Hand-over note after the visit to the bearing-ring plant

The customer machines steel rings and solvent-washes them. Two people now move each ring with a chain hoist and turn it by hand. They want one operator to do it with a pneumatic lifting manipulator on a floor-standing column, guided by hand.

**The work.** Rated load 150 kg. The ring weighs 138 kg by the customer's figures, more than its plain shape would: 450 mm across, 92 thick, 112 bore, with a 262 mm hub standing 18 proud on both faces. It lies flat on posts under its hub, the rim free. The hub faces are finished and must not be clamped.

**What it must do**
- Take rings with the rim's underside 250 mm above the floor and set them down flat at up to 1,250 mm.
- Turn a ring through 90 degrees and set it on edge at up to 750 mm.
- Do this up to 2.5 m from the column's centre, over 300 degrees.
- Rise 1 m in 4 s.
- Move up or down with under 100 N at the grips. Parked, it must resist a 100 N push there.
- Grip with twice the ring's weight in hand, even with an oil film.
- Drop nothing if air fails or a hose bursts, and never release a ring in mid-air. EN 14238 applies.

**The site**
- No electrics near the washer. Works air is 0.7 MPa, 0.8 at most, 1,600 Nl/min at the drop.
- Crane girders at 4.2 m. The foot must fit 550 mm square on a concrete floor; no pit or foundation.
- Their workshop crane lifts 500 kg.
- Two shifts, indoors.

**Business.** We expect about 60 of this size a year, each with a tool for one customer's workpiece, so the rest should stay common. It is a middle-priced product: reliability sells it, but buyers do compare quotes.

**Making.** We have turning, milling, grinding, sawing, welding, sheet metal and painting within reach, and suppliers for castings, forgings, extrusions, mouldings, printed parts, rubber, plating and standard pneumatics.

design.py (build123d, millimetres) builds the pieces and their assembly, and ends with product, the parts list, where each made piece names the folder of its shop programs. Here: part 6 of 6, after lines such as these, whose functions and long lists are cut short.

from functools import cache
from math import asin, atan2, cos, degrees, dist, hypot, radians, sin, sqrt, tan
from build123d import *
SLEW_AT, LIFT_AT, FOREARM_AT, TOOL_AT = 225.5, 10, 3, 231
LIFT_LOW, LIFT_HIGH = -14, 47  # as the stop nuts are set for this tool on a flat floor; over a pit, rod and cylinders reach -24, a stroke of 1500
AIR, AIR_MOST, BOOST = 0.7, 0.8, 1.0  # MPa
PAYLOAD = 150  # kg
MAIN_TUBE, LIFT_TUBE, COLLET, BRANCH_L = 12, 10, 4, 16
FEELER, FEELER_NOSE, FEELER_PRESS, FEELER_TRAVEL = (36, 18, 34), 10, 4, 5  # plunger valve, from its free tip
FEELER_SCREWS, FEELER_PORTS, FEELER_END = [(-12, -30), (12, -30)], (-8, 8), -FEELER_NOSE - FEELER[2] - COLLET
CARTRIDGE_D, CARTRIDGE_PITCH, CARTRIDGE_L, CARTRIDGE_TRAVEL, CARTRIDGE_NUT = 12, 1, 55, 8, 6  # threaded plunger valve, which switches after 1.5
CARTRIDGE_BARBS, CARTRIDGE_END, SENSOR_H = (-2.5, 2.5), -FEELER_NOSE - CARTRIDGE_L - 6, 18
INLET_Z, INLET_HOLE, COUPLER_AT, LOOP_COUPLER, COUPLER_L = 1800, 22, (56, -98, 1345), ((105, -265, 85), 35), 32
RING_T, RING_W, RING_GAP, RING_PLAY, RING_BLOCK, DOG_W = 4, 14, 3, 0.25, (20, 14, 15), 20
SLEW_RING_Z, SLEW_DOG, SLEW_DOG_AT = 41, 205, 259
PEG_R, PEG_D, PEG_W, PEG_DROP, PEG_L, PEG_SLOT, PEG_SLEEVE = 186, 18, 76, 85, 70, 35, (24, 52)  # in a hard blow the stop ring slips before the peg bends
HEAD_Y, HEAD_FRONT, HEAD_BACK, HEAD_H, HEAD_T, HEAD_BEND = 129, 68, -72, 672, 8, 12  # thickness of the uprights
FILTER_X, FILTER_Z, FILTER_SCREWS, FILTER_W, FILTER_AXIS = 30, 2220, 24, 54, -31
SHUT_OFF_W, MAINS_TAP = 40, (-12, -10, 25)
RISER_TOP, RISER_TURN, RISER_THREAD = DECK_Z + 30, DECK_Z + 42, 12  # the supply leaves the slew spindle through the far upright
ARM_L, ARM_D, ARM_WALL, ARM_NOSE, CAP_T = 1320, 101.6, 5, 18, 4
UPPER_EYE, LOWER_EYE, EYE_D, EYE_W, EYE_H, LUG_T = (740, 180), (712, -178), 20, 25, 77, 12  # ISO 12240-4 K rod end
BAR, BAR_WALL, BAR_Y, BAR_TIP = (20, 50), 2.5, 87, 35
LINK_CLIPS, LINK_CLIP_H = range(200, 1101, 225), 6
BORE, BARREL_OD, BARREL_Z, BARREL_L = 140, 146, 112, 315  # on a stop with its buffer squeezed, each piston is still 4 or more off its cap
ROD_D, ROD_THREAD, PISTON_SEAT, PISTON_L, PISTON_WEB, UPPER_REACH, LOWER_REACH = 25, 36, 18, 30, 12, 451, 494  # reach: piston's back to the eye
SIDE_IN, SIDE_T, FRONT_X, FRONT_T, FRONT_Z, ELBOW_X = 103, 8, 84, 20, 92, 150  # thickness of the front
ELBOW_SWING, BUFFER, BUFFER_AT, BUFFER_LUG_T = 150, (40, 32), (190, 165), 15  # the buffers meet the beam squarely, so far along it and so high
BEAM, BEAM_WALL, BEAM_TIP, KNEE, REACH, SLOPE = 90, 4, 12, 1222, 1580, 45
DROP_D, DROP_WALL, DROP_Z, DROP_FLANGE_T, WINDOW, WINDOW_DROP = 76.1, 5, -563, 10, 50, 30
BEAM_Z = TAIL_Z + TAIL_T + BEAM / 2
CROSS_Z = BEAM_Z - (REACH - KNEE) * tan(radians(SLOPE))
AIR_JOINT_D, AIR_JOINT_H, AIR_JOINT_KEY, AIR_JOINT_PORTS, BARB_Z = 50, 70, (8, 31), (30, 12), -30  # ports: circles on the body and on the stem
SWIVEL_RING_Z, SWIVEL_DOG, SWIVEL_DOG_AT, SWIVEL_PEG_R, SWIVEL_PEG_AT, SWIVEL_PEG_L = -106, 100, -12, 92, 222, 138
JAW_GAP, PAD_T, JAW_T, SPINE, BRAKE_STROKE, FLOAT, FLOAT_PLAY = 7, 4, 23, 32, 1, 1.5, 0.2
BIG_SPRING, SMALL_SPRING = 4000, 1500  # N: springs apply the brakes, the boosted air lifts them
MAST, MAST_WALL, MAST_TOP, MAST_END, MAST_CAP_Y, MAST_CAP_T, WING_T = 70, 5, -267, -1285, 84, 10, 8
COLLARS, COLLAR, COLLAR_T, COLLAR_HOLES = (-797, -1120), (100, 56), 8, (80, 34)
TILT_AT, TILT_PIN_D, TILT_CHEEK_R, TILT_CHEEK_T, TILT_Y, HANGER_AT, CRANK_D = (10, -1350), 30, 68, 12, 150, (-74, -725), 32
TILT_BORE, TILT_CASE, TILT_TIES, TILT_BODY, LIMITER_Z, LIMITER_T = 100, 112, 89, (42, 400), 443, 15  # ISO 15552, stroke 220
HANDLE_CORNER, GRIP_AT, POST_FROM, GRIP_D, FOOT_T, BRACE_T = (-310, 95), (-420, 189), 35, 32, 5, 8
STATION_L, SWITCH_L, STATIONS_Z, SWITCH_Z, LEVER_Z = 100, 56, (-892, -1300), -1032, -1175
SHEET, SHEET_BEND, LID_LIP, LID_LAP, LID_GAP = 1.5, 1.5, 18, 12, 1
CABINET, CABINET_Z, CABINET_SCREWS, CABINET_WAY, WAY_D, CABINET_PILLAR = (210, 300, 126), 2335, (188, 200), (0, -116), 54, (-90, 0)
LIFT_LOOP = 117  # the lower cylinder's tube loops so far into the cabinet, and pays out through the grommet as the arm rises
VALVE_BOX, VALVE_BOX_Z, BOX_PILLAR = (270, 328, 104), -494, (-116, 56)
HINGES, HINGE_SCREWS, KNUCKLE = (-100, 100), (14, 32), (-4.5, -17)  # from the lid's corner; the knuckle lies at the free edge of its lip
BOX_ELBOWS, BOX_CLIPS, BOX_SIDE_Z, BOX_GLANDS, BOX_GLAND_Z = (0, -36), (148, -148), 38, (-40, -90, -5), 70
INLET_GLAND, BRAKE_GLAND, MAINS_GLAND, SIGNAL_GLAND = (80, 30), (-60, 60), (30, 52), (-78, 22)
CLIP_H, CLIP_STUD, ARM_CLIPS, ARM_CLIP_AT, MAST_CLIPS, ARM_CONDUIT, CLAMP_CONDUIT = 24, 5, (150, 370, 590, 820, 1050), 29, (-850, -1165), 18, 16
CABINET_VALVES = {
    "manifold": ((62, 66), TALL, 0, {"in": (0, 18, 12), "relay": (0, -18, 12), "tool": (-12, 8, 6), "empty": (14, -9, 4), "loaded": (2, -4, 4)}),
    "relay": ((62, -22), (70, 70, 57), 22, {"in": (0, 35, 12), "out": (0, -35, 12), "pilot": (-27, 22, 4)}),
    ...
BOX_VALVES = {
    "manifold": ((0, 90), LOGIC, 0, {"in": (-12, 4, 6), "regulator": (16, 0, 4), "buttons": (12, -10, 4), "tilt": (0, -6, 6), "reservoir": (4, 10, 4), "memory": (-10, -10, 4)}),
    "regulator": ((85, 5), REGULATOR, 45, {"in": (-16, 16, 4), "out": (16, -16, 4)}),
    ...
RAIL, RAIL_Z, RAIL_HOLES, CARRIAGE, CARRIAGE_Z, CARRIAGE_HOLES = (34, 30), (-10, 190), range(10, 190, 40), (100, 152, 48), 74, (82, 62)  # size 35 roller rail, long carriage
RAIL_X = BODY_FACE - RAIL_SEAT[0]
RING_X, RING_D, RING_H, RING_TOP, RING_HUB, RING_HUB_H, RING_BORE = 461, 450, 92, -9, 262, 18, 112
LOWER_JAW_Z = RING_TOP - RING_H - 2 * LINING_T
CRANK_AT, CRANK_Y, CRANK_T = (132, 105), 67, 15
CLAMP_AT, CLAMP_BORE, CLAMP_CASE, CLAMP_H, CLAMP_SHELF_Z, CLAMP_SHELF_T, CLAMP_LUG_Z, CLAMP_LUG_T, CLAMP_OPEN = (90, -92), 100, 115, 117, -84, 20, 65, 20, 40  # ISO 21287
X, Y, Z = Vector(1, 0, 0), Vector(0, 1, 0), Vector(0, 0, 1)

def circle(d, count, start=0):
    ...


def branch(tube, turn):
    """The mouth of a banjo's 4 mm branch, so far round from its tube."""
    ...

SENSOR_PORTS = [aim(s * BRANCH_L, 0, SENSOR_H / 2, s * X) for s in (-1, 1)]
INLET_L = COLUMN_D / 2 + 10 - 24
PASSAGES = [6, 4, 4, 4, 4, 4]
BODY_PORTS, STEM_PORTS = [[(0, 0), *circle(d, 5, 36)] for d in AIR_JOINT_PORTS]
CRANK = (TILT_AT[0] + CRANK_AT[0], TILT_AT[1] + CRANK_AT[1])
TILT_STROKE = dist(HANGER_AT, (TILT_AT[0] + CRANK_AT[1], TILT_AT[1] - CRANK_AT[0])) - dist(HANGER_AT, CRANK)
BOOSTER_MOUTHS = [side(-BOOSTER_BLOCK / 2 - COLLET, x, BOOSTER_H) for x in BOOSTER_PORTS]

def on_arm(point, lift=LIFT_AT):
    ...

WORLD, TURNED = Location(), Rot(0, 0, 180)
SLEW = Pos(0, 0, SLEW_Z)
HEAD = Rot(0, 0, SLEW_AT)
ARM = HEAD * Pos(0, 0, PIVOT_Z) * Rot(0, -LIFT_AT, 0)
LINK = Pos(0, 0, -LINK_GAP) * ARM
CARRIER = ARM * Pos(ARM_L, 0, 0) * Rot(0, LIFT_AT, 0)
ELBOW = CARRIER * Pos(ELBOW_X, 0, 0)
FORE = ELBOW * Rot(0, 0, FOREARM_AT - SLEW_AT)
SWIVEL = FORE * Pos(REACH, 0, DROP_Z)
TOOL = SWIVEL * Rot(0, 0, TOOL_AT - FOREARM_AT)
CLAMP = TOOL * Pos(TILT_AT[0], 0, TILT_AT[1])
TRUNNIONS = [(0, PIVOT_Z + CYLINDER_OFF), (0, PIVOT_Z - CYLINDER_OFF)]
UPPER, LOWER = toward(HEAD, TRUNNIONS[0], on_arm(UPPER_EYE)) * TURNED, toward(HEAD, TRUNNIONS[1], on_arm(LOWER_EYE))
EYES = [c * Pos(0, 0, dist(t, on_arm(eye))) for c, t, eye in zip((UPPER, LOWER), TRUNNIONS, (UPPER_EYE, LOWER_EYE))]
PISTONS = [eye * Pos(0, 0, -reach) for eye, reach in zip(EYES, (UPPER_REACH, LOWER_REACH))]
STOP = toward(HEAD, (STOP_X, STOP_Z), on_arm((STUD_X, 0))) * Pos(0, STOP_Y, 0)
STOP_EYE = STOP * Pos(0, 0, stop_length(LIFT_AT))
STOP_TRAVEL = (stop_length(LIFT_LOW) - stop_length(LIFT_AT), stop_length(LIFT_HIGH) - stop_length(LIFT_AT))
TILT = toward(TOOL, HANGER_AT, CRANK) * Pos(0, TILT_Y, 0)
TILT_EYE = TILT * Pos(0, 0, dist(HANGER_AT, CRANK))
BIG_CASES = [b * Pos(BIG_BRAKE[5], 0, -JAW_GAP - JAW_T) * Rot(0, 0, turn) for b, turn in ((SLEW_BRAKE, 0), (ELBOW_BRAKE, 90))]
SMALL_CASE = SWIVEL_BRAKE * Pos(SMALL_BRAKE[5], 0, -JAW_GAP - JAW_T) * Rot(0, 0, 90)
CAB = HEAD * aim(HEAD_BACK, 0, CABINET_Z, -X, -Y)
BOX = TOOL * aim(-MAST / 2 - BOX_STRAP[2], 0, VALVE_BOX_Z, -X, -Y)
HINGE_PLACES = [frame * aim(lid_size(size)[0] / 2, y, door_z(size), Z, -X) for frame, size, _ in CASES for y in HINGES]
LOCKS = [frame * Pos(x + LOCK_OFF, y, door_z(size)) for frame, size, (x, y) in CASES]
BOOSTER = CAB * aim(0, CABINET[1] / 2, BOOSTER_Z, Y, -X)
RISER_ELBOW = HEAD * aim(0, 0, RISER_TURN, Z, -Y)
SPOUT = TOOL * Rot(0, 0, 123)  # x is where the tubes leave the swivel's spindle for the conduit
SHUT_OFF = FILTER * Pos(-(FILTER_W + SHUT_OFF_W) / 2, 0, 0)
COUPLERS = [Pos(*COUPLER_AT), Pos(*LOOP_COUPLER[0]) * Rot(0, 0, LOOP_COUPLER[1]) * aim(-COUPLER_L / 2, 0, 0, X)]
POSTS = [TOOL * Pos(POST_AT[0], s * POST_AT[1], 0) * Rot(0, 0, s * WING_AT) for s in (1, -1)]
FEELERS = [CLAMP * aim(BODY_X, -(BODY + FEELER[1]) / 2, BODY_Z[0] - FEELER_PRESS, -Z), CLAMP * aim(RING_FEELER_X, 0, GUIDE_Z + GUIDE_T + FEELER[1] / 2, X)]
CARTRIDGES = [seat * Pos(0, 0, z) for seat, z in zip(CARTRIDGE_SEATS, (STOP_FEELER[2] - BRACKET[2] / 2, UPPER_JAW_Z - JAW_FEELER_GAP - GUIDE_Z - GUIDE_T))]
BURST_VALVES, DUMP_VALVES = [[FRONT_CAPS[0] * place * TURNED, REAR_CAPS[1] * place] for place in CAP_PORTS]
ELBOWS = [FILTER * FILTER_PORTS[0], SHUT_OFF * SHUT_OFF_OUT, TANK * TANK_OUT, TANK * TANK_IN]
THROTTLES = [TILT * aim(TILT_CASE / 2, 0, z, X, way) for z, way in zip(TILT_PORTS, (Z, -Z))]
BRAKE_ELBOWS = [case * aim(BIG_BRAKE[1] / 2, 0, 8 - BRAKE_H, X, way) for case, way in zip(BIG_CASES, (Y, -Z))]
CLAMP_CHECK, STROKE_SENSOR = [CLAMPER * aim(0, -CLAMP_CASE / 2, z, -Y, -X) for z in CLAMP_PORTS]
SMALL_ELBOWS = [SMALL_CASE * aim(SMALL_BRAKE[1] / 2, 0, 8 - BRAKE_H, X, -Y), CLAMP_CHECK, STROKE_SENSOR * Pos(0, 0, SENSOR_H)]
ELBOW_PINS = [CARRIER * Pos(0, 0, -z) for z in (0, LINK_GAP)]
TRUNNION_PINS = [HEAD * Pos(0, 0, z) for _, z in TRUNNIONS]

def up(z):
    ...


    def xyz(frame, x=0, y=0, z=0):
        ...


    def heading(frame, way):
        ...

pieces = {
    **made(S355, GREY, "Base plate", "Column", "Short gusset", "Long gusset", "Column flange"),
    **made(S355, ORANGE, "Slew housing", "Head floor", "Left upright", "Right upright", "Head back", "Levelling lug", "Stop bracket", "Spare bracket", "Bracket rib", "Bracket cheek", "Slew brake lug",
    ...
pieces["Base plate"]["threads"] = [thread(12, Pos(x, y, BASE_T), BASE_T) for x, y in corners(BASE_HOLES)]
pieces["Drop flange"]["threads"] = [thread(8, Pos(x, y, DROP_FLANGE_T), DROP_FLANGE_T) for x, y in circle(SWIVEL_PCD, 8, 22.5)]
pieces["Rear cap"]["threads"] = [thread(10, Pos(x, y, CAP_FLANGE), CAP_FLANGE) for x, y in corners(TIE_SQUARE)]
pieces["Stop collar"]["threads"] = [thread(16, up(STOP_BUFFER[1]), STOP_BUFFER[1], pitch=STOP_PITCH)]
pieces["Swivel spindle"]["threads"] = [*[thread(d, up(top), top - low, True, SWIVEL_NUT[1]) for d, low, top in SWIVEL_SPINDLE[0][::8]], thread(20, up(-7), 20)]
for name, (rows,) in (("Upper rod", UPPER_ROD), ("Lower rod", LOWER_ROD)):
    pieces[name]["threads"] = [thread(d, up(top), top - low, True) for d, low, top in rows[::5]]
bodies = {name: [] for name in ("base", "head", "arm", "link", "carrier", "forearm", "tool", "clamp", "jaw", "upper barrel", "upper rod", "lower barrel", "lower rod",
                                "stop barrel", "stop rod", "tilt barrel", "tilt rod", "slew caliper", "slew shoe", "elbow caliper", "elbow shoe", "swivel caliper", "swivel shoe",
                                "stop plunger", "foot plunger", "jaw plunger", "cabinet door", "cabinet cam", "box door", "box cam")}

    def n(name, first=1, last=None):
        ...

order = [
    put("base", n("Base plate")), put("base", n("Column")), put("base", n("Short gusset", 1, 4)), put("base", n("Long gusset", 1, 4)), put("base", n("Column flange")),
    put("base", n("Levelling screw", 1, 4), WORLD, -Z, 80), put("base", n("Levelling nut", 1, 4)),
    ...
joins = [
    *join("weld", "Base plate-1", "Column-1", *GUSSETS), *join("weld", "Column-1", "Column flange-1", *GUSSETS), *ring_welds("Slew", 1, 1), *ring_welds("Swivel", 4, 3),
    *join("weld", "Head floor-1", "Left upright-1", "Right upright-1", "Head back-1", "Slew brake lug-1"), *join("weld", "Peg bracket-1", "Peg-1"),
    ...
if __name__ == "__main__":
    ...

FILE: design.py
    # ---- Axes
    def joint(name, kind, on, moves, frame, way, span=None, **more):
        return {"name": name, "type": kind, "on": on, "moves": moves, "at": xyz(frame), "axis": heading(frame, way), **({"range": [round(v, 2) for v in span]} if span else {}), **more}

    def loop(a, b, frame):
        return {"between": [a, b], "at": xyz(frame), "axis": heading(frame, Y)}

    def stroke(k):
        trunnion, eye = TRUNNIONS[k], (UPPER_EYE, LOWER_EYE)[k]
        return sorted(dist(trunnion, on_arm(eye, lift)) - dist(trunnion, on_arm(eye)) for lift in (LIFT_LOW, LIFT_HIGH))

    def force(bore, rod=0, air=AIR, drag=0.05):
        return round((1 - drag) * air * 0.785 * (bore ** 2 - rod ** 2))

    def between_dogs(dog, peg, radius):
        """From one flank of the dog round to the other."""
        off, behind = degrees(asin((DOG_W + PEG_SLEEVE[0]) / 2 / radius)), (peg - dog) % 360
        return off - behind, 360 - off - behind

    # Without their pegs, slew and swivel are endless.
    SLEW_RANGE, SWIVEL_RANGE = between_dogs(SLEW_DOG_AT, SLEW_AT + 90, PEG_R), between_dogs(SWIVEL_DOG_AT, TOOL_AT + SWIVEL_PEG_AT, SWIVEL_PEG_R)
    ELBOW_RANGE = [s * ELBOW_SWING - (FOREARM_AT - SLEW_AT) % 360 for s in (-1, 1)]  # through straight out; the stops keep mast and handles off the column
    LIFT_RANGE = (LIFT_LOW - LIFT_AT, LIFT_HIGH - LIFT_AT)
    TILT_LEVER = abs(CRANK_AT[0] * (HANGER_AT[1] - CRANK[1]) - CRANK_AT[1] * (HANGER_AT[0] - CRANK[0])) / dist(HANGER_AT, CRANK) / 1000  # m, with the ring level

    LIFT_DRAG = 0.02  # one low-friction seal a piston: 65 N at the grips with 150 kg

    # The arm balances at 0.37 MPa empty and 0.67 MPa with 150 kg. The level ring asks 750 Nm of the tilt, two thirds of what it gives.
    # The jaws press with 4.9 kN; on a dry ring the linings (friction 0.6) hold four times 150 kg, on an oily one (0.3) only twice.
    joints = [
        joint("slew", "hinge", "base", "head", SLEW, Z, SLEW_RANGE, holds_by="hand"),
        joint("lower trunnion", "hinge", "head", "lower barrel", TRUNNION_PINS[1], -Y), joint("lower stroke", "slide", "lower barrel", "lower rod", PISTONS[1], Z, stroke(1)),
        joint("lift", "hinge", "head", "arm", ARM, -Y, LIFT_RANGE),  # floats on the air in both cylinders
        joint("link", "hinge", "head", "link", LINK, -Y),
        joint("level", "hinge", "arm", "carrier", CARRIER, Y),
        joint("elbow", "hinge", "carrier", "forearm", ELBOW, Z, ELBOW_RANGE, holds_by="hand"),
        joint("swivel", "hinge", "forearm", "tool", SWIVEL, Z, SWIVEL_RANGE, holds_by="hand"),
        joint("tilt", "hinge", "tool", "clamp", CLAMP, Y, (0, 90)),
        joint("jaw", "slide", "clamp", "jaw", CLAMP * Pos(RAIL_X, 0, CARRIAGE_Z), Z, (0, CLAMP_OPEN)),
        joint("upper trunnion", "hinge", "head", "upper barrel", TRUNNION_PINS[0], -Y), joint("upper stroke", "slide", "upper barrel", "upper rod", PISTONS[0], Z, stroke(0)),
        joint("stop swing", "hinge", "head", "stop barrel", STOP, Y), joint("stop stroke", "slide", "stop barrel", "stop rod", STOP, Z, STOP_TRAVEL),
        joint("tilt swing", "hinge", "tool", "tilt barrel", TILT, Y), joint("tilt stroke", "slide", "tilt barrel", "tilt rod", TILT, Z, (0, TILT_STROKE)),
        *[j for axis, on, case in zip(("slew", "elbow", "swivel"), ("head", "carrier", "tool"), (*BIG_CASES, SMALL_CASE)) for j in (
            joint(f"{axis} float", "slide", on, f"{axis} caliper", Pos(case.position), Z, (0, BRAKE_STROKE)),
            joint(f"{axis} brake", "slide", f"{axis} caliper", f"{axis} shoe", case, Z, (0, BRAKE_STROKE)))],
        joint("stop feeler", "slide", "head", "stop plunger", CARTRIDGES[0], -Z, (0, CARTRIDGE_TRAVEL)),
        joint("jaw feeler", "slide", "clamp", "jaw plunger", CARTRIDGES[1], -Z, (0, CARTRIDGE_TRAVEL)),  # the jaw reaches it only without a ring
        joint("foot feeler", "slide", "clamp", "foot plunger", FEELERS[0], -Z, (0, FEELER_TRAVEL), holds_by="load"),
        *[j for k, (name, on) in enumerate((("cabinet", "head"), ("box", "tool"))) for j in (
            joint(f"{name} door", "hinge", on, f"{name} door", HINGE_PLACES[2 * k] * Pos(KNUCKLE[0], 0, KNUCKLE[1]), -Y, (0, 90), holds_by="hand", after={f"{name} lock": 90}),
            joint(f"{name} lock", "hinge", f"{name} door", f"{name} cam", LOCKS[k], Z, (0, 90), holds_by=[f"Lock housing-{k + 1}", f"Lock cam-{k + 1}"]))],
    ]

    def drive(name, fixed, moving, rated, speed, reserve=1):
        return {"joint": name, "by": [fixed, moving], "rated": round(rated), "peak": round(rated * reserve), "speed": speed}

    # ---- Air lines. There are no electrics: everything runs on clean, dry air at 0.7 MPa (0.8 at most), 1400 Nl/min at the peak.
    # Supply, 12 mm: hose, inlet elbow, slew air joint, filter-regulator, lockable shut-off valve, booster, tank with check valve, supply manifold.
    #   The tank stands at 1.0 MPa, and still has 0.72 after a whole loaded stroke at full speed.
    #   Below 0.4 MPa in the mains, or with the shut-off valve closed, the lock-up valve cuts the tool's feed off from the tank and vents it.
    # Lift: relay valve, blocking valve, then 10 mm to the upper cylinder's front and the lower one's back. The blocking valve is open only while the brakes are lifted.
    #   A burst valve in each port shuts above 0.7 m/s downward, as when a tube fails; air goes in freely, so the step to "loaded" cannot trip it.
    # Balance, 4 mm: two regulators (empty, loaded), selector, relay valve. The selector stays as it was last set, whatever tube fails.
    # Tool: 1.0 MPa down a 6 mm tube. Five 4 mm tubes go with it through the swivel air joint: set, reset, release and brakes up, permit down.
    #   The stop button latches and has the stop valve vent the tool: check valves hold jaws and tilt, the brakes apply and the lift is blocked.
    # Grip: a button on each post, two-hand block, memory, clamp valve (0.7 MPa), check valve in the cylinder's port, which only the "open" line lifts.
    #   The jaw moves only while both buttons are held. The "shut" line goes on through ring feeler, stroke sensor and load valve: a ring lies in the vee,
    #   the jaw has stopped and its other side is empty, the grip is over 0.55 MPa. Only then is "loaded" set, and the memory keeps the jaws charged.
    # Release, as long as two buttons are held: the signal passes the foot feeler and the stop feeler, unless the tool stands on its foot or the arm on its stop.
    #   The lowering valve then shuts the blocking valve and bleeds the cylinders, to no less than 0.36 MPa. A hanging ring keeps them at 0.67 and only sinks at 80 mm/s.
    #   Each cylinder has a threshold valve, tapped inside its burst valve and open only from 0.25 to 0.40 MPa, so a burst or lost tube gives no permit.
    #   With both open the ring is borne: after 1 s the timer clears the memory and opens the jaws, and the "open" line resets the selector to "empty".
    # Lost load: the jaw closes on nothing and presses its feeler, which also gives "reset". That opens a dump valve in each cylinder down to 0.39 MPa,
    #   while the breather valves shut and cushion the pistons. The tool still rises some 0.4 m, or to the top stop, at up to 1.25 m/s.
    # Tilt, 8 mm: the lever springs back to its middle, and a check valve in each port then keeps both sides charged. Both ports are throttled in and out.
    # Brakes: the switch pilots the brake valve, which lifts all three from a check-valved reservoir; without air their springs apply them.
    def line(d, *runs, finish="black plastic", bend=None):
        """Runs are (body, frame, corner, corner, ...); each corner is rounded."""
        stops = [(body, (frame * Pos(*corner)).position) for body, frame, *corners_ in runs for corner in corners_]
        legs = [b - a for (_, a), (_, b) in zip(stops, stops[1:])]
        way = [(*stops[0], legs[0])]
        for k, (before, after) in enumerate(zip(legs, legs[1:])):
            body, at = stops[k + 1]
            room = min(before.length / (2 if k else 1), after.length / (2 if k < len(legs) - 2 else 1)) - 0.1
            lead = min(room, (bend or 3.3 * d) * tan(radians(before.get_angle(after)) / 2))
            way += [(body, at - before.normalized() * lead, before), (body, at + after.normalized() * lead, after)] if lead > 1 else [(body, at, after)]
        way = [a for a, b in zip(way, way[1:] + [(*stops[-1], 0)]) if a is way[0] or (a[1] - b[1]).length > 1] + [(*stops[-1], legs[-1])]
        way = way[:1] + way[2:] if (way[1][1] - way[0][1]).length < 1 else way
        return {"d": d, "finish": finish, "through": [[body, [round(v, 1) for v in at], [round(v, 3) for v in to.normalized()]] for body, at, to in way]}

    def port(body, fitting, tube, lead, into=True):
        """The run into a push-in elbow, or out of it."""
        points = [(2 * tube + reach, 0, 8 + 0.8 * tube) for reach in (lead, 0)]
        return (body, fitting, *(points if into else points[::-1]))

    def mouth(body, place, *leads):
        return (body, place, *[(0, 0, lead) for lead in leads])

    def feeler_port(body, k, j, lead):
        return (body, FEELERS[k], (FEELER_PORTS[j], 0, FEELER_END - lead), (FEELER_PORTS[j], 0, FEELER_END))

    def barb(body, k, j, lead):
        return (body, CARTRIDGES[k], (CARTRIDGE_BARBS[j], 0, CARTRIDGE_END - lead), (CARTRIDGE_BARBS[j], 0, CARTRIDGE_END))

    def plug(valves, name, way):
        """The mouth of a valve's port."""
        at, (_, h, deep), _, ports = valves[name]
        x, y, _ = ports[way]
        return (at[0] + x, at[1] + y * (1 + 2 * COLLET / h), SHEET + deep / 2) if abs(y) == h / 2 else (at[0] + x, at[1] + y, SHEET + deep + COLLET)

    def cab(name, way):
        return plug(CABINET_VALVES, name, way)

    def box(name, way):
        return plug(BOX_VALVES, name, way)

    def over(level, a, b, *by):
        """Up from a, across at that level, and down to b."""
        return a, *[(x, y, level) for x, y, *_ in (a, *by, b)], b

    def in_way(x, y, z):
        """From the middle of the cabinet's grommet."""
        return CABINET_WAY[0] + x, CABINET_WAY[1] + y, z

    def from_conduit(elbow, k, level, name, way):
        """One of the tubes that come in at the valve box's side."""
        (y, z), x = [(0, 0), *circle(10.4, 6)][k], -VALVE_BOX[0] / 2
        y, z, rise = BOX_ELBOWS[elbow] + y, BOX_SIDE_Z + z, x + 36 - 1.5 * z
        return line(BOX_VALVES[name][3][way][2], ("tool", BOX, (x - 1, y, z), *over(level, (rise, y, z), box(name, way))), bend=19)

    def from_clamp_conduit(k, y, *runs):
        x, z = circle(8.2, 6, 90)[k]
        return line(4, ("clamp", CLAMP * Pos(x, 0, z), CLAMP_END, (CLAMP_END[0], y, CLAMP_END[2])), *runs)

    CONDUIT_END = [in_way(x - 9, y + 6, 30) for x, y in STEM_PORTS]
    WAY_Z, FAN_Z, SPOUT_Z, CLAMP_END = CABINET_Z + CABINET_WAY[1], 170, -247, (-45, -95, -245)
    CONDUIT_Y, CONDUIT_Z = [k * (ARM_D / 2 + CLIP_H) for k in (sin(radians(ARM_CLIP_AT)), -cos(radians(ARM_CLIP_AT)))]
    BOX_X, BOX_Y, MAST_Y = (TOOL.inverse() * BOX * up(BOX_SIDE_Z)).position.X, VALVE_BOX[0] / 2 + CLIP_H, -MAST / 2 - CLIP_H
    SIGNAL_WAYS = [(SIGNAL_GLAND[0] + x, SIGNAL_GLAND[1]) for x in (-3, 3)]
    TAPS, PILOTS = [[place * branch(LIFT_TUBE, 0) for place in places] for places in (BURST_VALVES, DUMP_VALVES)]
    LINK_TUBE_Z, BLUE = BAR[1] / 2 + LINK_CLIP_H, "#1565c0 plastic"
    cables = [
        # supply
        line(MAIN_TUBE, ("base", WORLD, (20, 245, 74), (-130, 245, 74), (-262, 110, 80), (-255, -95, 85), (-105, -305, 85)), mouth("base", COUPLERS[1], -70, 0, 16), finish=BLUE, bend=900),
        line(MAIN_TUBE, mouth("base", COUPLERS[1], 16, COUPLER_L, 90), ("base", WORLD, (232, -110, 84), (228, 110, 86), (120, 250, 84), (250, 290, 90), (300, 190, 130),
             (170, 60, 380), (70, -70, 640), (25, -100, 960), (*COUPLER_AT[:2], 1250), COUPLER_AT, (*COUPLER_AT[:2], COUPLER_AT[2] + 16)), finish=BLUE, bend=900),
        line(MAIN_TUBE, ("base", WORLD, (*COUPLER_AT[:2], COUPLER_AT[2] + 16), (*COUPLER_AT[:2], 1480), (0, -24 - INLET_L, 1730), (0, -24 - INLET_L, INLET_Z - 26)), bend=400),
        line(MAIN_TUBE, ("head", RISER_ELBOW, (26, 0, 0), (238, 0, 0), (238, FILTER_X + 45, 0)), port("head", ELBOWS[0], MAIN_TUBE, FILTER_Z - RISER_TURN - 2 * MAIN_TUBE)),
        line(MAIN_TUBE, port("head", ELBOWS[1], MAIN_TUBE, 50, False), ("head", HEAD, (-74, -HEAD_Y + FILTER_AXIS, 2547)), mouth("head", BOOSTER * BOOSTER_MOUTHS[0], 39, 0)),
        line(MAIN_TUBE, mouth("head", BOOSTER * BOOSTER_MOUTHS[1], 0, 39), ("head", HEAD, (-74, 11, 2680)), port("head", ELBOWS[3], MAIN_TUBE, 130)),
        line(MAIN_TUBE, port("head", ELBOWS[2], MAIN_TUBE, 50, False),
             ("head", CAB, (INLET_GLAND[0], 270, INLET_GLAND[1]), (INLET_GLAND[0], 128, INLET_GLAND[1]), (62, 101, 30), cab("manifold", "in"))),
        # lift
        line(MAIN_TUBE, ("head", CAB, cab("manifold", "relay"), cab("relay", "in"))), line(MAIN_TUBE, ("head", CAB, cab("relay", "out"), cab("blocker", "in"))),
        line(LIFT_TUBE, ("head", CAB, *over(LIFT_LOOP, cab("blocker", "lower"), in_way(0, -16, -45))), port("lower barrel", BURST_VALVES[1], LIFT_TUBE, 15)),
        line(LIFT_TUBE, ("head", CAB, *over(110, cab("blocker", "upper"), in_way(15, -3, -52))),
             ("head", HEAD, (-25, -78, WAY_Z), (-52, -78, 2330), (-52, -78, 2590)), ("upper barrel", UPPER, (0, 78, -52), (74, 20, -45), (96, 0, 70)), port("upper barrel", BURST_VALVES[0], LIFT_TUBE, 200)),
        line(4, mouth("head", SHUT_OFF * Pos(*MAINS_TAP) * up(COLLET), 0, 25), ("head", HEAD, (-60, -142, 2280)),
             ("head", CAB, (142, -20, MAINS_GLAND[1]), (142, *MAINS_GLAND), (*cab("lock-up", "mains")[:2], MAINS_GLAND[1]), cab("lock-up", "mains"))),
        # balance and release
        *[line(4, ("head", CAB, cab(name, "out"), (cab(name, "out")[0], 57, 20), (cab("selector", name)[0], 43, 17.5), cab("selector", name))) for name in ("empty", "loaded")],
        *[line(4, ("head", CAB, *over(*way))) for way in (
            (86, cab("manifold", "empty"), cab("empty", "in")), (84, cab("manifold", "loaded"), cab("loaded", "in")), (76, cab("selector", "out"), cab("relay", "pilot")),
            (50, cab("brakes", "hold"), cab("lowering", "hold")), (75, cab("lowering", "blocker"), cab("blocker", "pilot")), (81, cab("blocker", "bleed"), cab("lowering", "bleed")),
            (50, cab("lowering", "onward"), cab("upper", "in")), (53, cab("upper", "out"), cab("lower", "in")), (63, CONDUIT_END[4], cab("lower", "out")),
            (56, CONDUIT_END[1], cab("selector", "set")), (62, CONDUIT_END[2], cab("selector", "reset")), (50, CONDUIT_END[3], cab("brakes", "in")))],
        line(4, ("head", CAB, *over(46, CONDUIT_END[5], in_way(15, -14, -24))), ("head", HEAD, (-48, -14, 2174), (-48, 80, 2186), (86.5, 80, 2215)), barb("head", 0, 1, 36)),
        line(4, ("head", CAB, *over(51, cab("lowering", "release"), in_way(-18, -9, -24))), ("head", HEAD, (-48, 80, 2200), (81.5, 80, 2229)), barb("head", 0, 0, 28)),
        line(4, ("head", CAB, *over(58, cab("lower", "lift"), in_way(-11, -15, -40))), ("lower barrel", LOWER, (102, 12, 50)), mouth("lower barrel", TAPS[1], 12, 0)),
        line(4, ("head", CAB, *over(56, cab("selector", "lower"), in_way(9, -19, -45))), mouth("lower barrel", PILOTS[1], 25, 0)),
        *[line(4, ("head", CAB, a, (*a[:2], level), (x, 50, level), (x, 100, z), (x, 350, z)), ("upper barrel", UPPER, (88, y, -52), (108, y, 70)), mouth("upper barrel", end, 280, 0))
          for a, level, (x, z), y, end in zip((cab("upper", "lift"), cab("selector", "upper")), (53, 51), SIGNAL_WAYS, (-8, 12), (TAPS[0], PILOTS[0]))],
        # the way to the tool
        line(6, ("head", CAB, *over(81, cab("manifold", "tool"), cab("lock-up", "in")))), line(6, ("head", CAB, *over(66, cab("lock-up", "out"), CONDUIT_END[0]))),
        line(ARM_CONDUIT, ("head", CAB, CONDUIT_END[0]), ("head", HEAD, (-8, 9, WAY_Z + 6), (-62, CONDUIT_Y, 2430)),
             ("arm", ARM, (80, CONDUIT_Y, CONDUIT_Z), (ARM_CLIPS[2], CONDUIT_Y, CONDUIT_Z), (ARM_CLIPS[4] + 25, CONDUIT_Y, CONDUIT_Z), (ARM_L - 175, 60, -64)),
             ("carrier", CARRIER, (-52, 63, -86), (0, 56, -78), (50, 36, -112), (ELBOW_X, 0, -112)),
             ("forearm", FORE, (0, 0, BEAM_Z), (KNEE, 0, BEAM_Z), (REACH, 0, CROSS_Z), (REACH, 0, DROP_Z + FAN_Z)), bend=56),
        *[line(d, ("forearm", SWIVEL, (*a, FAN_Z), (*a, FAN_Z - 20), (*b, AIR_JOINT_H + 24), (*b, AIR_JOINT_H + COLLET))) for a, b, d in zip(STEM_PORTS, BODY_PORTS, PASSAGES)],
        *[line(d, ("tool", SPOUT, (x, y, BARB_Z), (x, y, SPOUT_Z + x), (48, y, SPOUT_Z + x)), ("tool", TOOL, (-26 - y, 84, SPOUT_Z + x)), bend=18.5 - x) for (x, y), d in zip(STEM_PORTS, PASSAGES)],
        line(20, ("tool", TOOL, (-26, 84, SPOUT_Z), (BOX_X, BOX_Y, -250), (BOX_X, BOX_Y, VALVE_BOX_Z + BOX_ELBOWS[0] + 52)), bend=80),
        # brakes
        line(6, ("head", CAB, cab("brakes", "slew"), (*cab("brakes", "slew")[:2], BRAKE_GLAND[1]), (BRAKE_GLAND[0], 2120 - CABINET_Z, BRAKE_GLAND[1])), port("slew caliper", BRAKE_ELBOWS[0], 6, 48)),
        line(6, ("head", CAB, *over(77, cab("brakes", "elbow"), in_way(11, 11, -37))), ("head", HEAD, (-42, -66, 2300), (-42, -66, 2408)),
             ("link", LINK, (100, -80, 44), (170, -BAR_Y, LINK_TUBE_Z), (ARM_L - 195, -BAR_Y, LINK_TUBE_Z), (ARM_L - 150, -66, LINK_TUBE_Z)),
             ("carrier", CARRIER, (-45, -70, -208), (25, -80, -208), (105, -100, -115), (190, -125, -95)),
             port("elbow caliper", BRAKE_ELBOWS[1], 6, 50), bend=60),
        line(4, ("tool", TOOL, (-31, 84, -253.5), (-33, 40, -253.5), (-30, -50, -249), (-30, -125, -245), (-35, -118, -190)), port("swivel caliper", SMALL_ELBOWS[0], 4, 32), bend=45),
        # valve box
        *[from_conduit(*way) for way in (
            (0, 0, 76, "stop", "in"), (0, 1, 64, "load", "out"), (0, 2, 79, "timer", "in"), (0, 6, 77, "shuttle", "out"), (0, 3, 82, "brake", "arm"), (0, 5, 63, "brake", "swivel"),
            (1, 6, 65, "load", "in"), (1, 4, 63, "clamp", "shut"), (1, 3, 68, "clamp", "open"), (1, 5, 67, "buttons", "release"), (1, 2, 82, "shuttle", "jaw"))],
        line(4, ("tool", BOX, *[(x - VALVE_BOX[0] / 2, y, BOX_SIDE_Z) for x, y in ((-1, -5.2), (30, -5.2), (30, BOX_ELBOWS[1] + 5.2), (-1, BOX_ELBOWS[1] + 5.2))])),  # release, back from the foot feeler
        *[line(4, ("tool", BOX, *over(level, box(*a), box(*b)))) for level, a, b in (
            (62, ("manifold", "regulator"), ("regulator", "in")), (62, ("regulator", "out"), ("clamp", "in")), (52, ("manifold", "buttons"), ("buttons", "in")),
            (52, ("buttons", "grip"), ("memory", "hands")), (50, ("manifold", "memory"), ("memory", "in")), (53, ("memory", "out"), ("clamp", "grip")),
            (70, ("load", "latch"), ("memory", "set")), (51, ("timer", "clear"), ("memory", "reset")), (58, ("timer", "out"), ("clamp", "permit")), (63, ("clamp", "reset"), ("shuttle", "open")),
            (56, ("stop", "tap"), ("buttons", "live")), (70, ("buttons", "run"), ("stop", "pilot")),
            (81, ("manifold", "reservoir"), ("reservoir", "in")), (80, ("reservoir", "out"), ("brake", "in")), (52, ("buttons", "brakes"), ("brake", "pilot")))],
        line(6, ("tool", BOX, *over(56, box("stop", "out"), box("manifold", "in")))),
        # clamp
        line(CLAMP_CONDUIT, ("tool", TOOL, (BOX_X, BOX_Y, VALVE_BOX_Z + BOX_ELBOWS[1] - 52), (BOX_X, BOX_Y, -704), (BOX_X, 30, -676), (-50, MAST_Y - 18, -670), (0, MAST_Y, -790), (0, MAST_Y, -1215), (-90, -48, -1275), (-85, 56, -1385)),
             ("clamp", CLAMP, (-45, 85, -150), (-45, 40, CLAMP_END[2]), CLAMP_END)),
        from_clamp_conduit(0, -160, port("clamp", SMALL_ELBOWS[1], 4, 70)), from_clamp_conduit(2, -190, port("clamp", SMALL_ELBOWS[2], 4, 50)),
        from_clamp_conduit(5, -115, ("clamp", CLAMP, (72, -105, -205.5)), feeler_port("clamp", 0, 0, 12.5)),
        from_clamp_conduit(4, -130, ("clamp", CLAMP, (88, -125, -205.5)), feeler_port("clamp", 0, 1, 12.5)),
        from_clamp_conduit(3, -150, mouth("clamp", STROKE_SENSOR * SENSOR_PORTS[1], 35, 0)),
        from_clamp_conduit(1, -175, ("clamp", CLAMP, (20, -166, -145), (146, -170, -145), (146, -184, -96), (180.5, -184, -96)), barb("clamp", 1, 1, 20)),
        line(4, mouth("clamp", CLAMP_CHECK * branch(4, 180), 0, 69.5), barb("clamp", 1, 0, 20)),
        line(4, mouth("clamp", CLAMP_CHECK * branch(4, 270), 0, 35), ("clamp", CLAMP, (158, -120, -45)), feeler_port("clamp", 1, 1, 34)),
        line(4, mouth("clamp", STROKE_SENSOR * SENSOR_PORTS[0], 0, 26), ("clamp", CLAMP, (132, -158.5, -45), (176, -158.5, -45)), feeler_port("clamp", 1, 0, 16)),
        line(4, mouth("clamp", SMALL_ELBOWS[2] * branch(4, 270), 0, 14), mouth("clamp", CLAMP_CHECK * branch(4, 90), 14, 0)),
        # handles and tilt
        *[line(10, ("tool", BOX, box("buttons", way), (*box("buttons", way)[:2], level), (x, y, BOX_GLAND_Z), (x, -VALVE_BOX[1] / 2 - 80, BOX_GLAND_Z)),
               ("tool", TOOL, (HANDLE_CORNER[0] + 60, s * 110, COLLARS[0] + 20)), ("tool", post, (26, -s * 19, COLLARS[0] - 10), (26, -s * 19, STATIONS_Z[0] + STATION_L / 2)))
          for way, level, x, y, s, post in zip(("near post", "far post"), (76, 98), BOX_GLANDS[1::-1], (-108, -122), (1, -1), POSTS)],
        line(6, ("tool", BOX, box("manifold", "tilt"), (*box("manifold", "tilt")[:2], 58), (12, -60, 56), (BOX_GLANDS[2], -118, 58), (BOX_GLANDS[2], -142, BOX_GLAND_Z), (BOX_GLANDS[2], -VALVE_BOX[1] / 2 - 50, BOX_GLAND_Z)),
             ("tool", TOOL, (HANDLE_CORNER[0] + 60, 80, COLLARS[0] + 10)), ("tool", POSTS[0], (4, -24, COLLARS[0] - 24), (4, -24, LEVER_Z + 110), (28, -42, LEVER_Z + 64), (28, -42, LEVER_Z + 20), (28, -21, LEVER_Z + 20))),
        *[line(8, ("tool", post, (28, 0, a), (28, 0, b))) for post, levels in zip(POSTS, (
            [(STATIONS_Z[0] - STATION_L / 2, SWITCH_Z + SWITCH_L / 2), (SWITCH_Z - SWITCH_L / 2, LEVER_Z + SWITCH_L / 2), (LEVER_Z - SWITCH_L / 2, STATIONS_Z[1] + STATION_L / 2)],
            [(STATIONS_Z[0] - STATION_L / 2, SWITCH_Z + SWITCH_L / 2), (SWITCH_Z - SWITCH_L / 2, STATIONS_Z[1] + STATION_L / 2)])) for a, b in levels],
        line(8, ("tool", POSTS[0], (24, -21, LEVER_Z + 4), (24, -52, LEVER_Z + 4), (-10, -45, -1050)), port("tilt barrel", THROTTLES[0], 8, 120), bend=40),
        line(8, ("tool", POSTS[0], (30, -21, LEVER_Z - 14), (30, -64, LEVER_Z - 14), (-50, -50, -1120), (-60, -30, -1010)), port("tilt barrel", THROTTLES[1], 8, 50), bend=40),
        *[line(4, mouth("tilt barrel", THROTTLES[0] * branch(8, turn), 0, 16), mouth("tilt barrel", THROTTLES[1] * branch(8, -turn), 16, 0)) for turn in (90, 270)],
    ]

    product = {
        "name": "Column-mounted pneumatic manipulator, 150 kg, with ring clamp",
        "yearly": 60,
        "pieces": pieces, "bodies": bodies, "joins": joins, "joints": joints, "order": order, "cables": cables,
        "loops": [loop("link", "carrier", ELBOW_PINS[1]), loop("upper rod", "arm", EYES[0]), loop("lower rod", "arm", EYES[1]), loop("stop rod", "arm", STOP_EYE), loop("tilt rod", "clamp", TILT_EYE)],

        "stops": [{"joint": name, "at": round(at, 2), "between": [a, b]} for name, at, a, b in (
            *[("slew", at, "Peg sleeve-1", "Slew dog plate-1") for at in SLEW_RANGE], *[("swivel", at, "Peg sleeve-2", "Swivel dog plate-1") for at in SWIVEL_RANGE],
            ("lower stroke", stroke(1)[0], "Stop buffer-1", "Stop barrel-1"), ("lower stroke", stroke(1)[1], "Stop buffer-2", "Stop barrel-1"),
            ("elbow", ELBOW_RANGE[0], "Beam-1", "Buffer-2"), ("elbow", ELBOW_RANGE[1], "Beam-1", "Buffer-1"), ("tilt", 0, "Tilt stop nut-1", "Limiter plate-1"))],
        "followers": [{"joint": name, "between": [a, b], "toward": -1} for name, a, b in (
            ("stop feeler", "Cartridge plunger-1", "Stop flag-1"), ("jaw feeler", "Cartridge plunger-2", "Jaw plate-1"), ("slew float", "Big brake pad-1", "Slew disc-1"),
            ("elbow float", "Big brake pad-4", "Elbow disc-1"), ("swivel float", "Small brake pad-2", "Swivel disc-1"))],
        "drives": [drive("upper stroke", "Barrel-1", "Piston-1", force(BORE, ROD_D, drag=LIFT_DRAG), 75, AIR_MOST / AIR),
                   drive("lower stroke", "Barrel-2", "Piston-2", force(BORE, drag=LIFT_DRAG), 75, AIR_MOST / AIR),
                   drive("tilt", "Tilt cylinder-1", "Tilt piston-1", force(TILT_BORE, ROD_D, BOOST) * TILT_LEVER, 15),
                   drive("jaw", "Clamp cylinder-1", "Clamp piston-1", force(CLAMP_BORE, ROD_D), 30),
                   drive("slew brake", "Big brake cylinder-1", "Big brake piston-1", BIG_SPRING, 10),
                   drive("elbow brake", "Big brake cylinder-2", "Big brake piston-2", BIG_SPRING, 10),
                   drive("swivel brake", "Small brake cylinder-1", "Small brake piston-1", SMALL_SPRING, 10)],
        "tools": [{"on": "Jaw plate-2", "at": xyz(CLAMP, RING_X, 0, RING_TOP - RING_H / 2), "payload_kg": PAYLOAD}],
        "show": [{"move": {"lower stroke": 50, "elbow": -45}, "seconds": 1.4},
                 {"move": {"slew": 70, "swivel": 80, "tilt": 90}, "seconds": 2},
                 {"move": {"tilt": 0, "lower stroke": -45, "elbow": -70}, "seconds": 1.8},
                 {"move": {"slew brake": 1, "elbow brake": 1, "swivel brake": 1, "jaw": CLAMP_OPEN}, "seconds": 0.8}],
        "spec": {"grams": 430000,
                 "loads": [*[{"in": barrel, "bar": 10 * AIR_MOST} for barrel in n("Barrel", 1, 2)], {"on": "Jaw plate-2", "newtons": 10 * PAYLOAD, "way": [0, 0, -1], "at": xyz(CLAMP, RING_X - RING_D / 4, RING_D / 3, LOWER_JAW_Z)},
                           {"on": "Handle bow-1", "newtons": 150, "way": heading(TOOL, X)}],
                 "flows": [{"of": "air", "bar": 10 * AIR_MOST, "in": [0, -24 - INLET_L, INLET_Z - 22], "out": xyz(RISER_ELBOW, 22), "bore": 8}]},
        "stands": False, "mounted": ["Base plate-1"],  # levelled, grouted and held by four M20 anchors of 22 kN each, which belong to the floor
    }
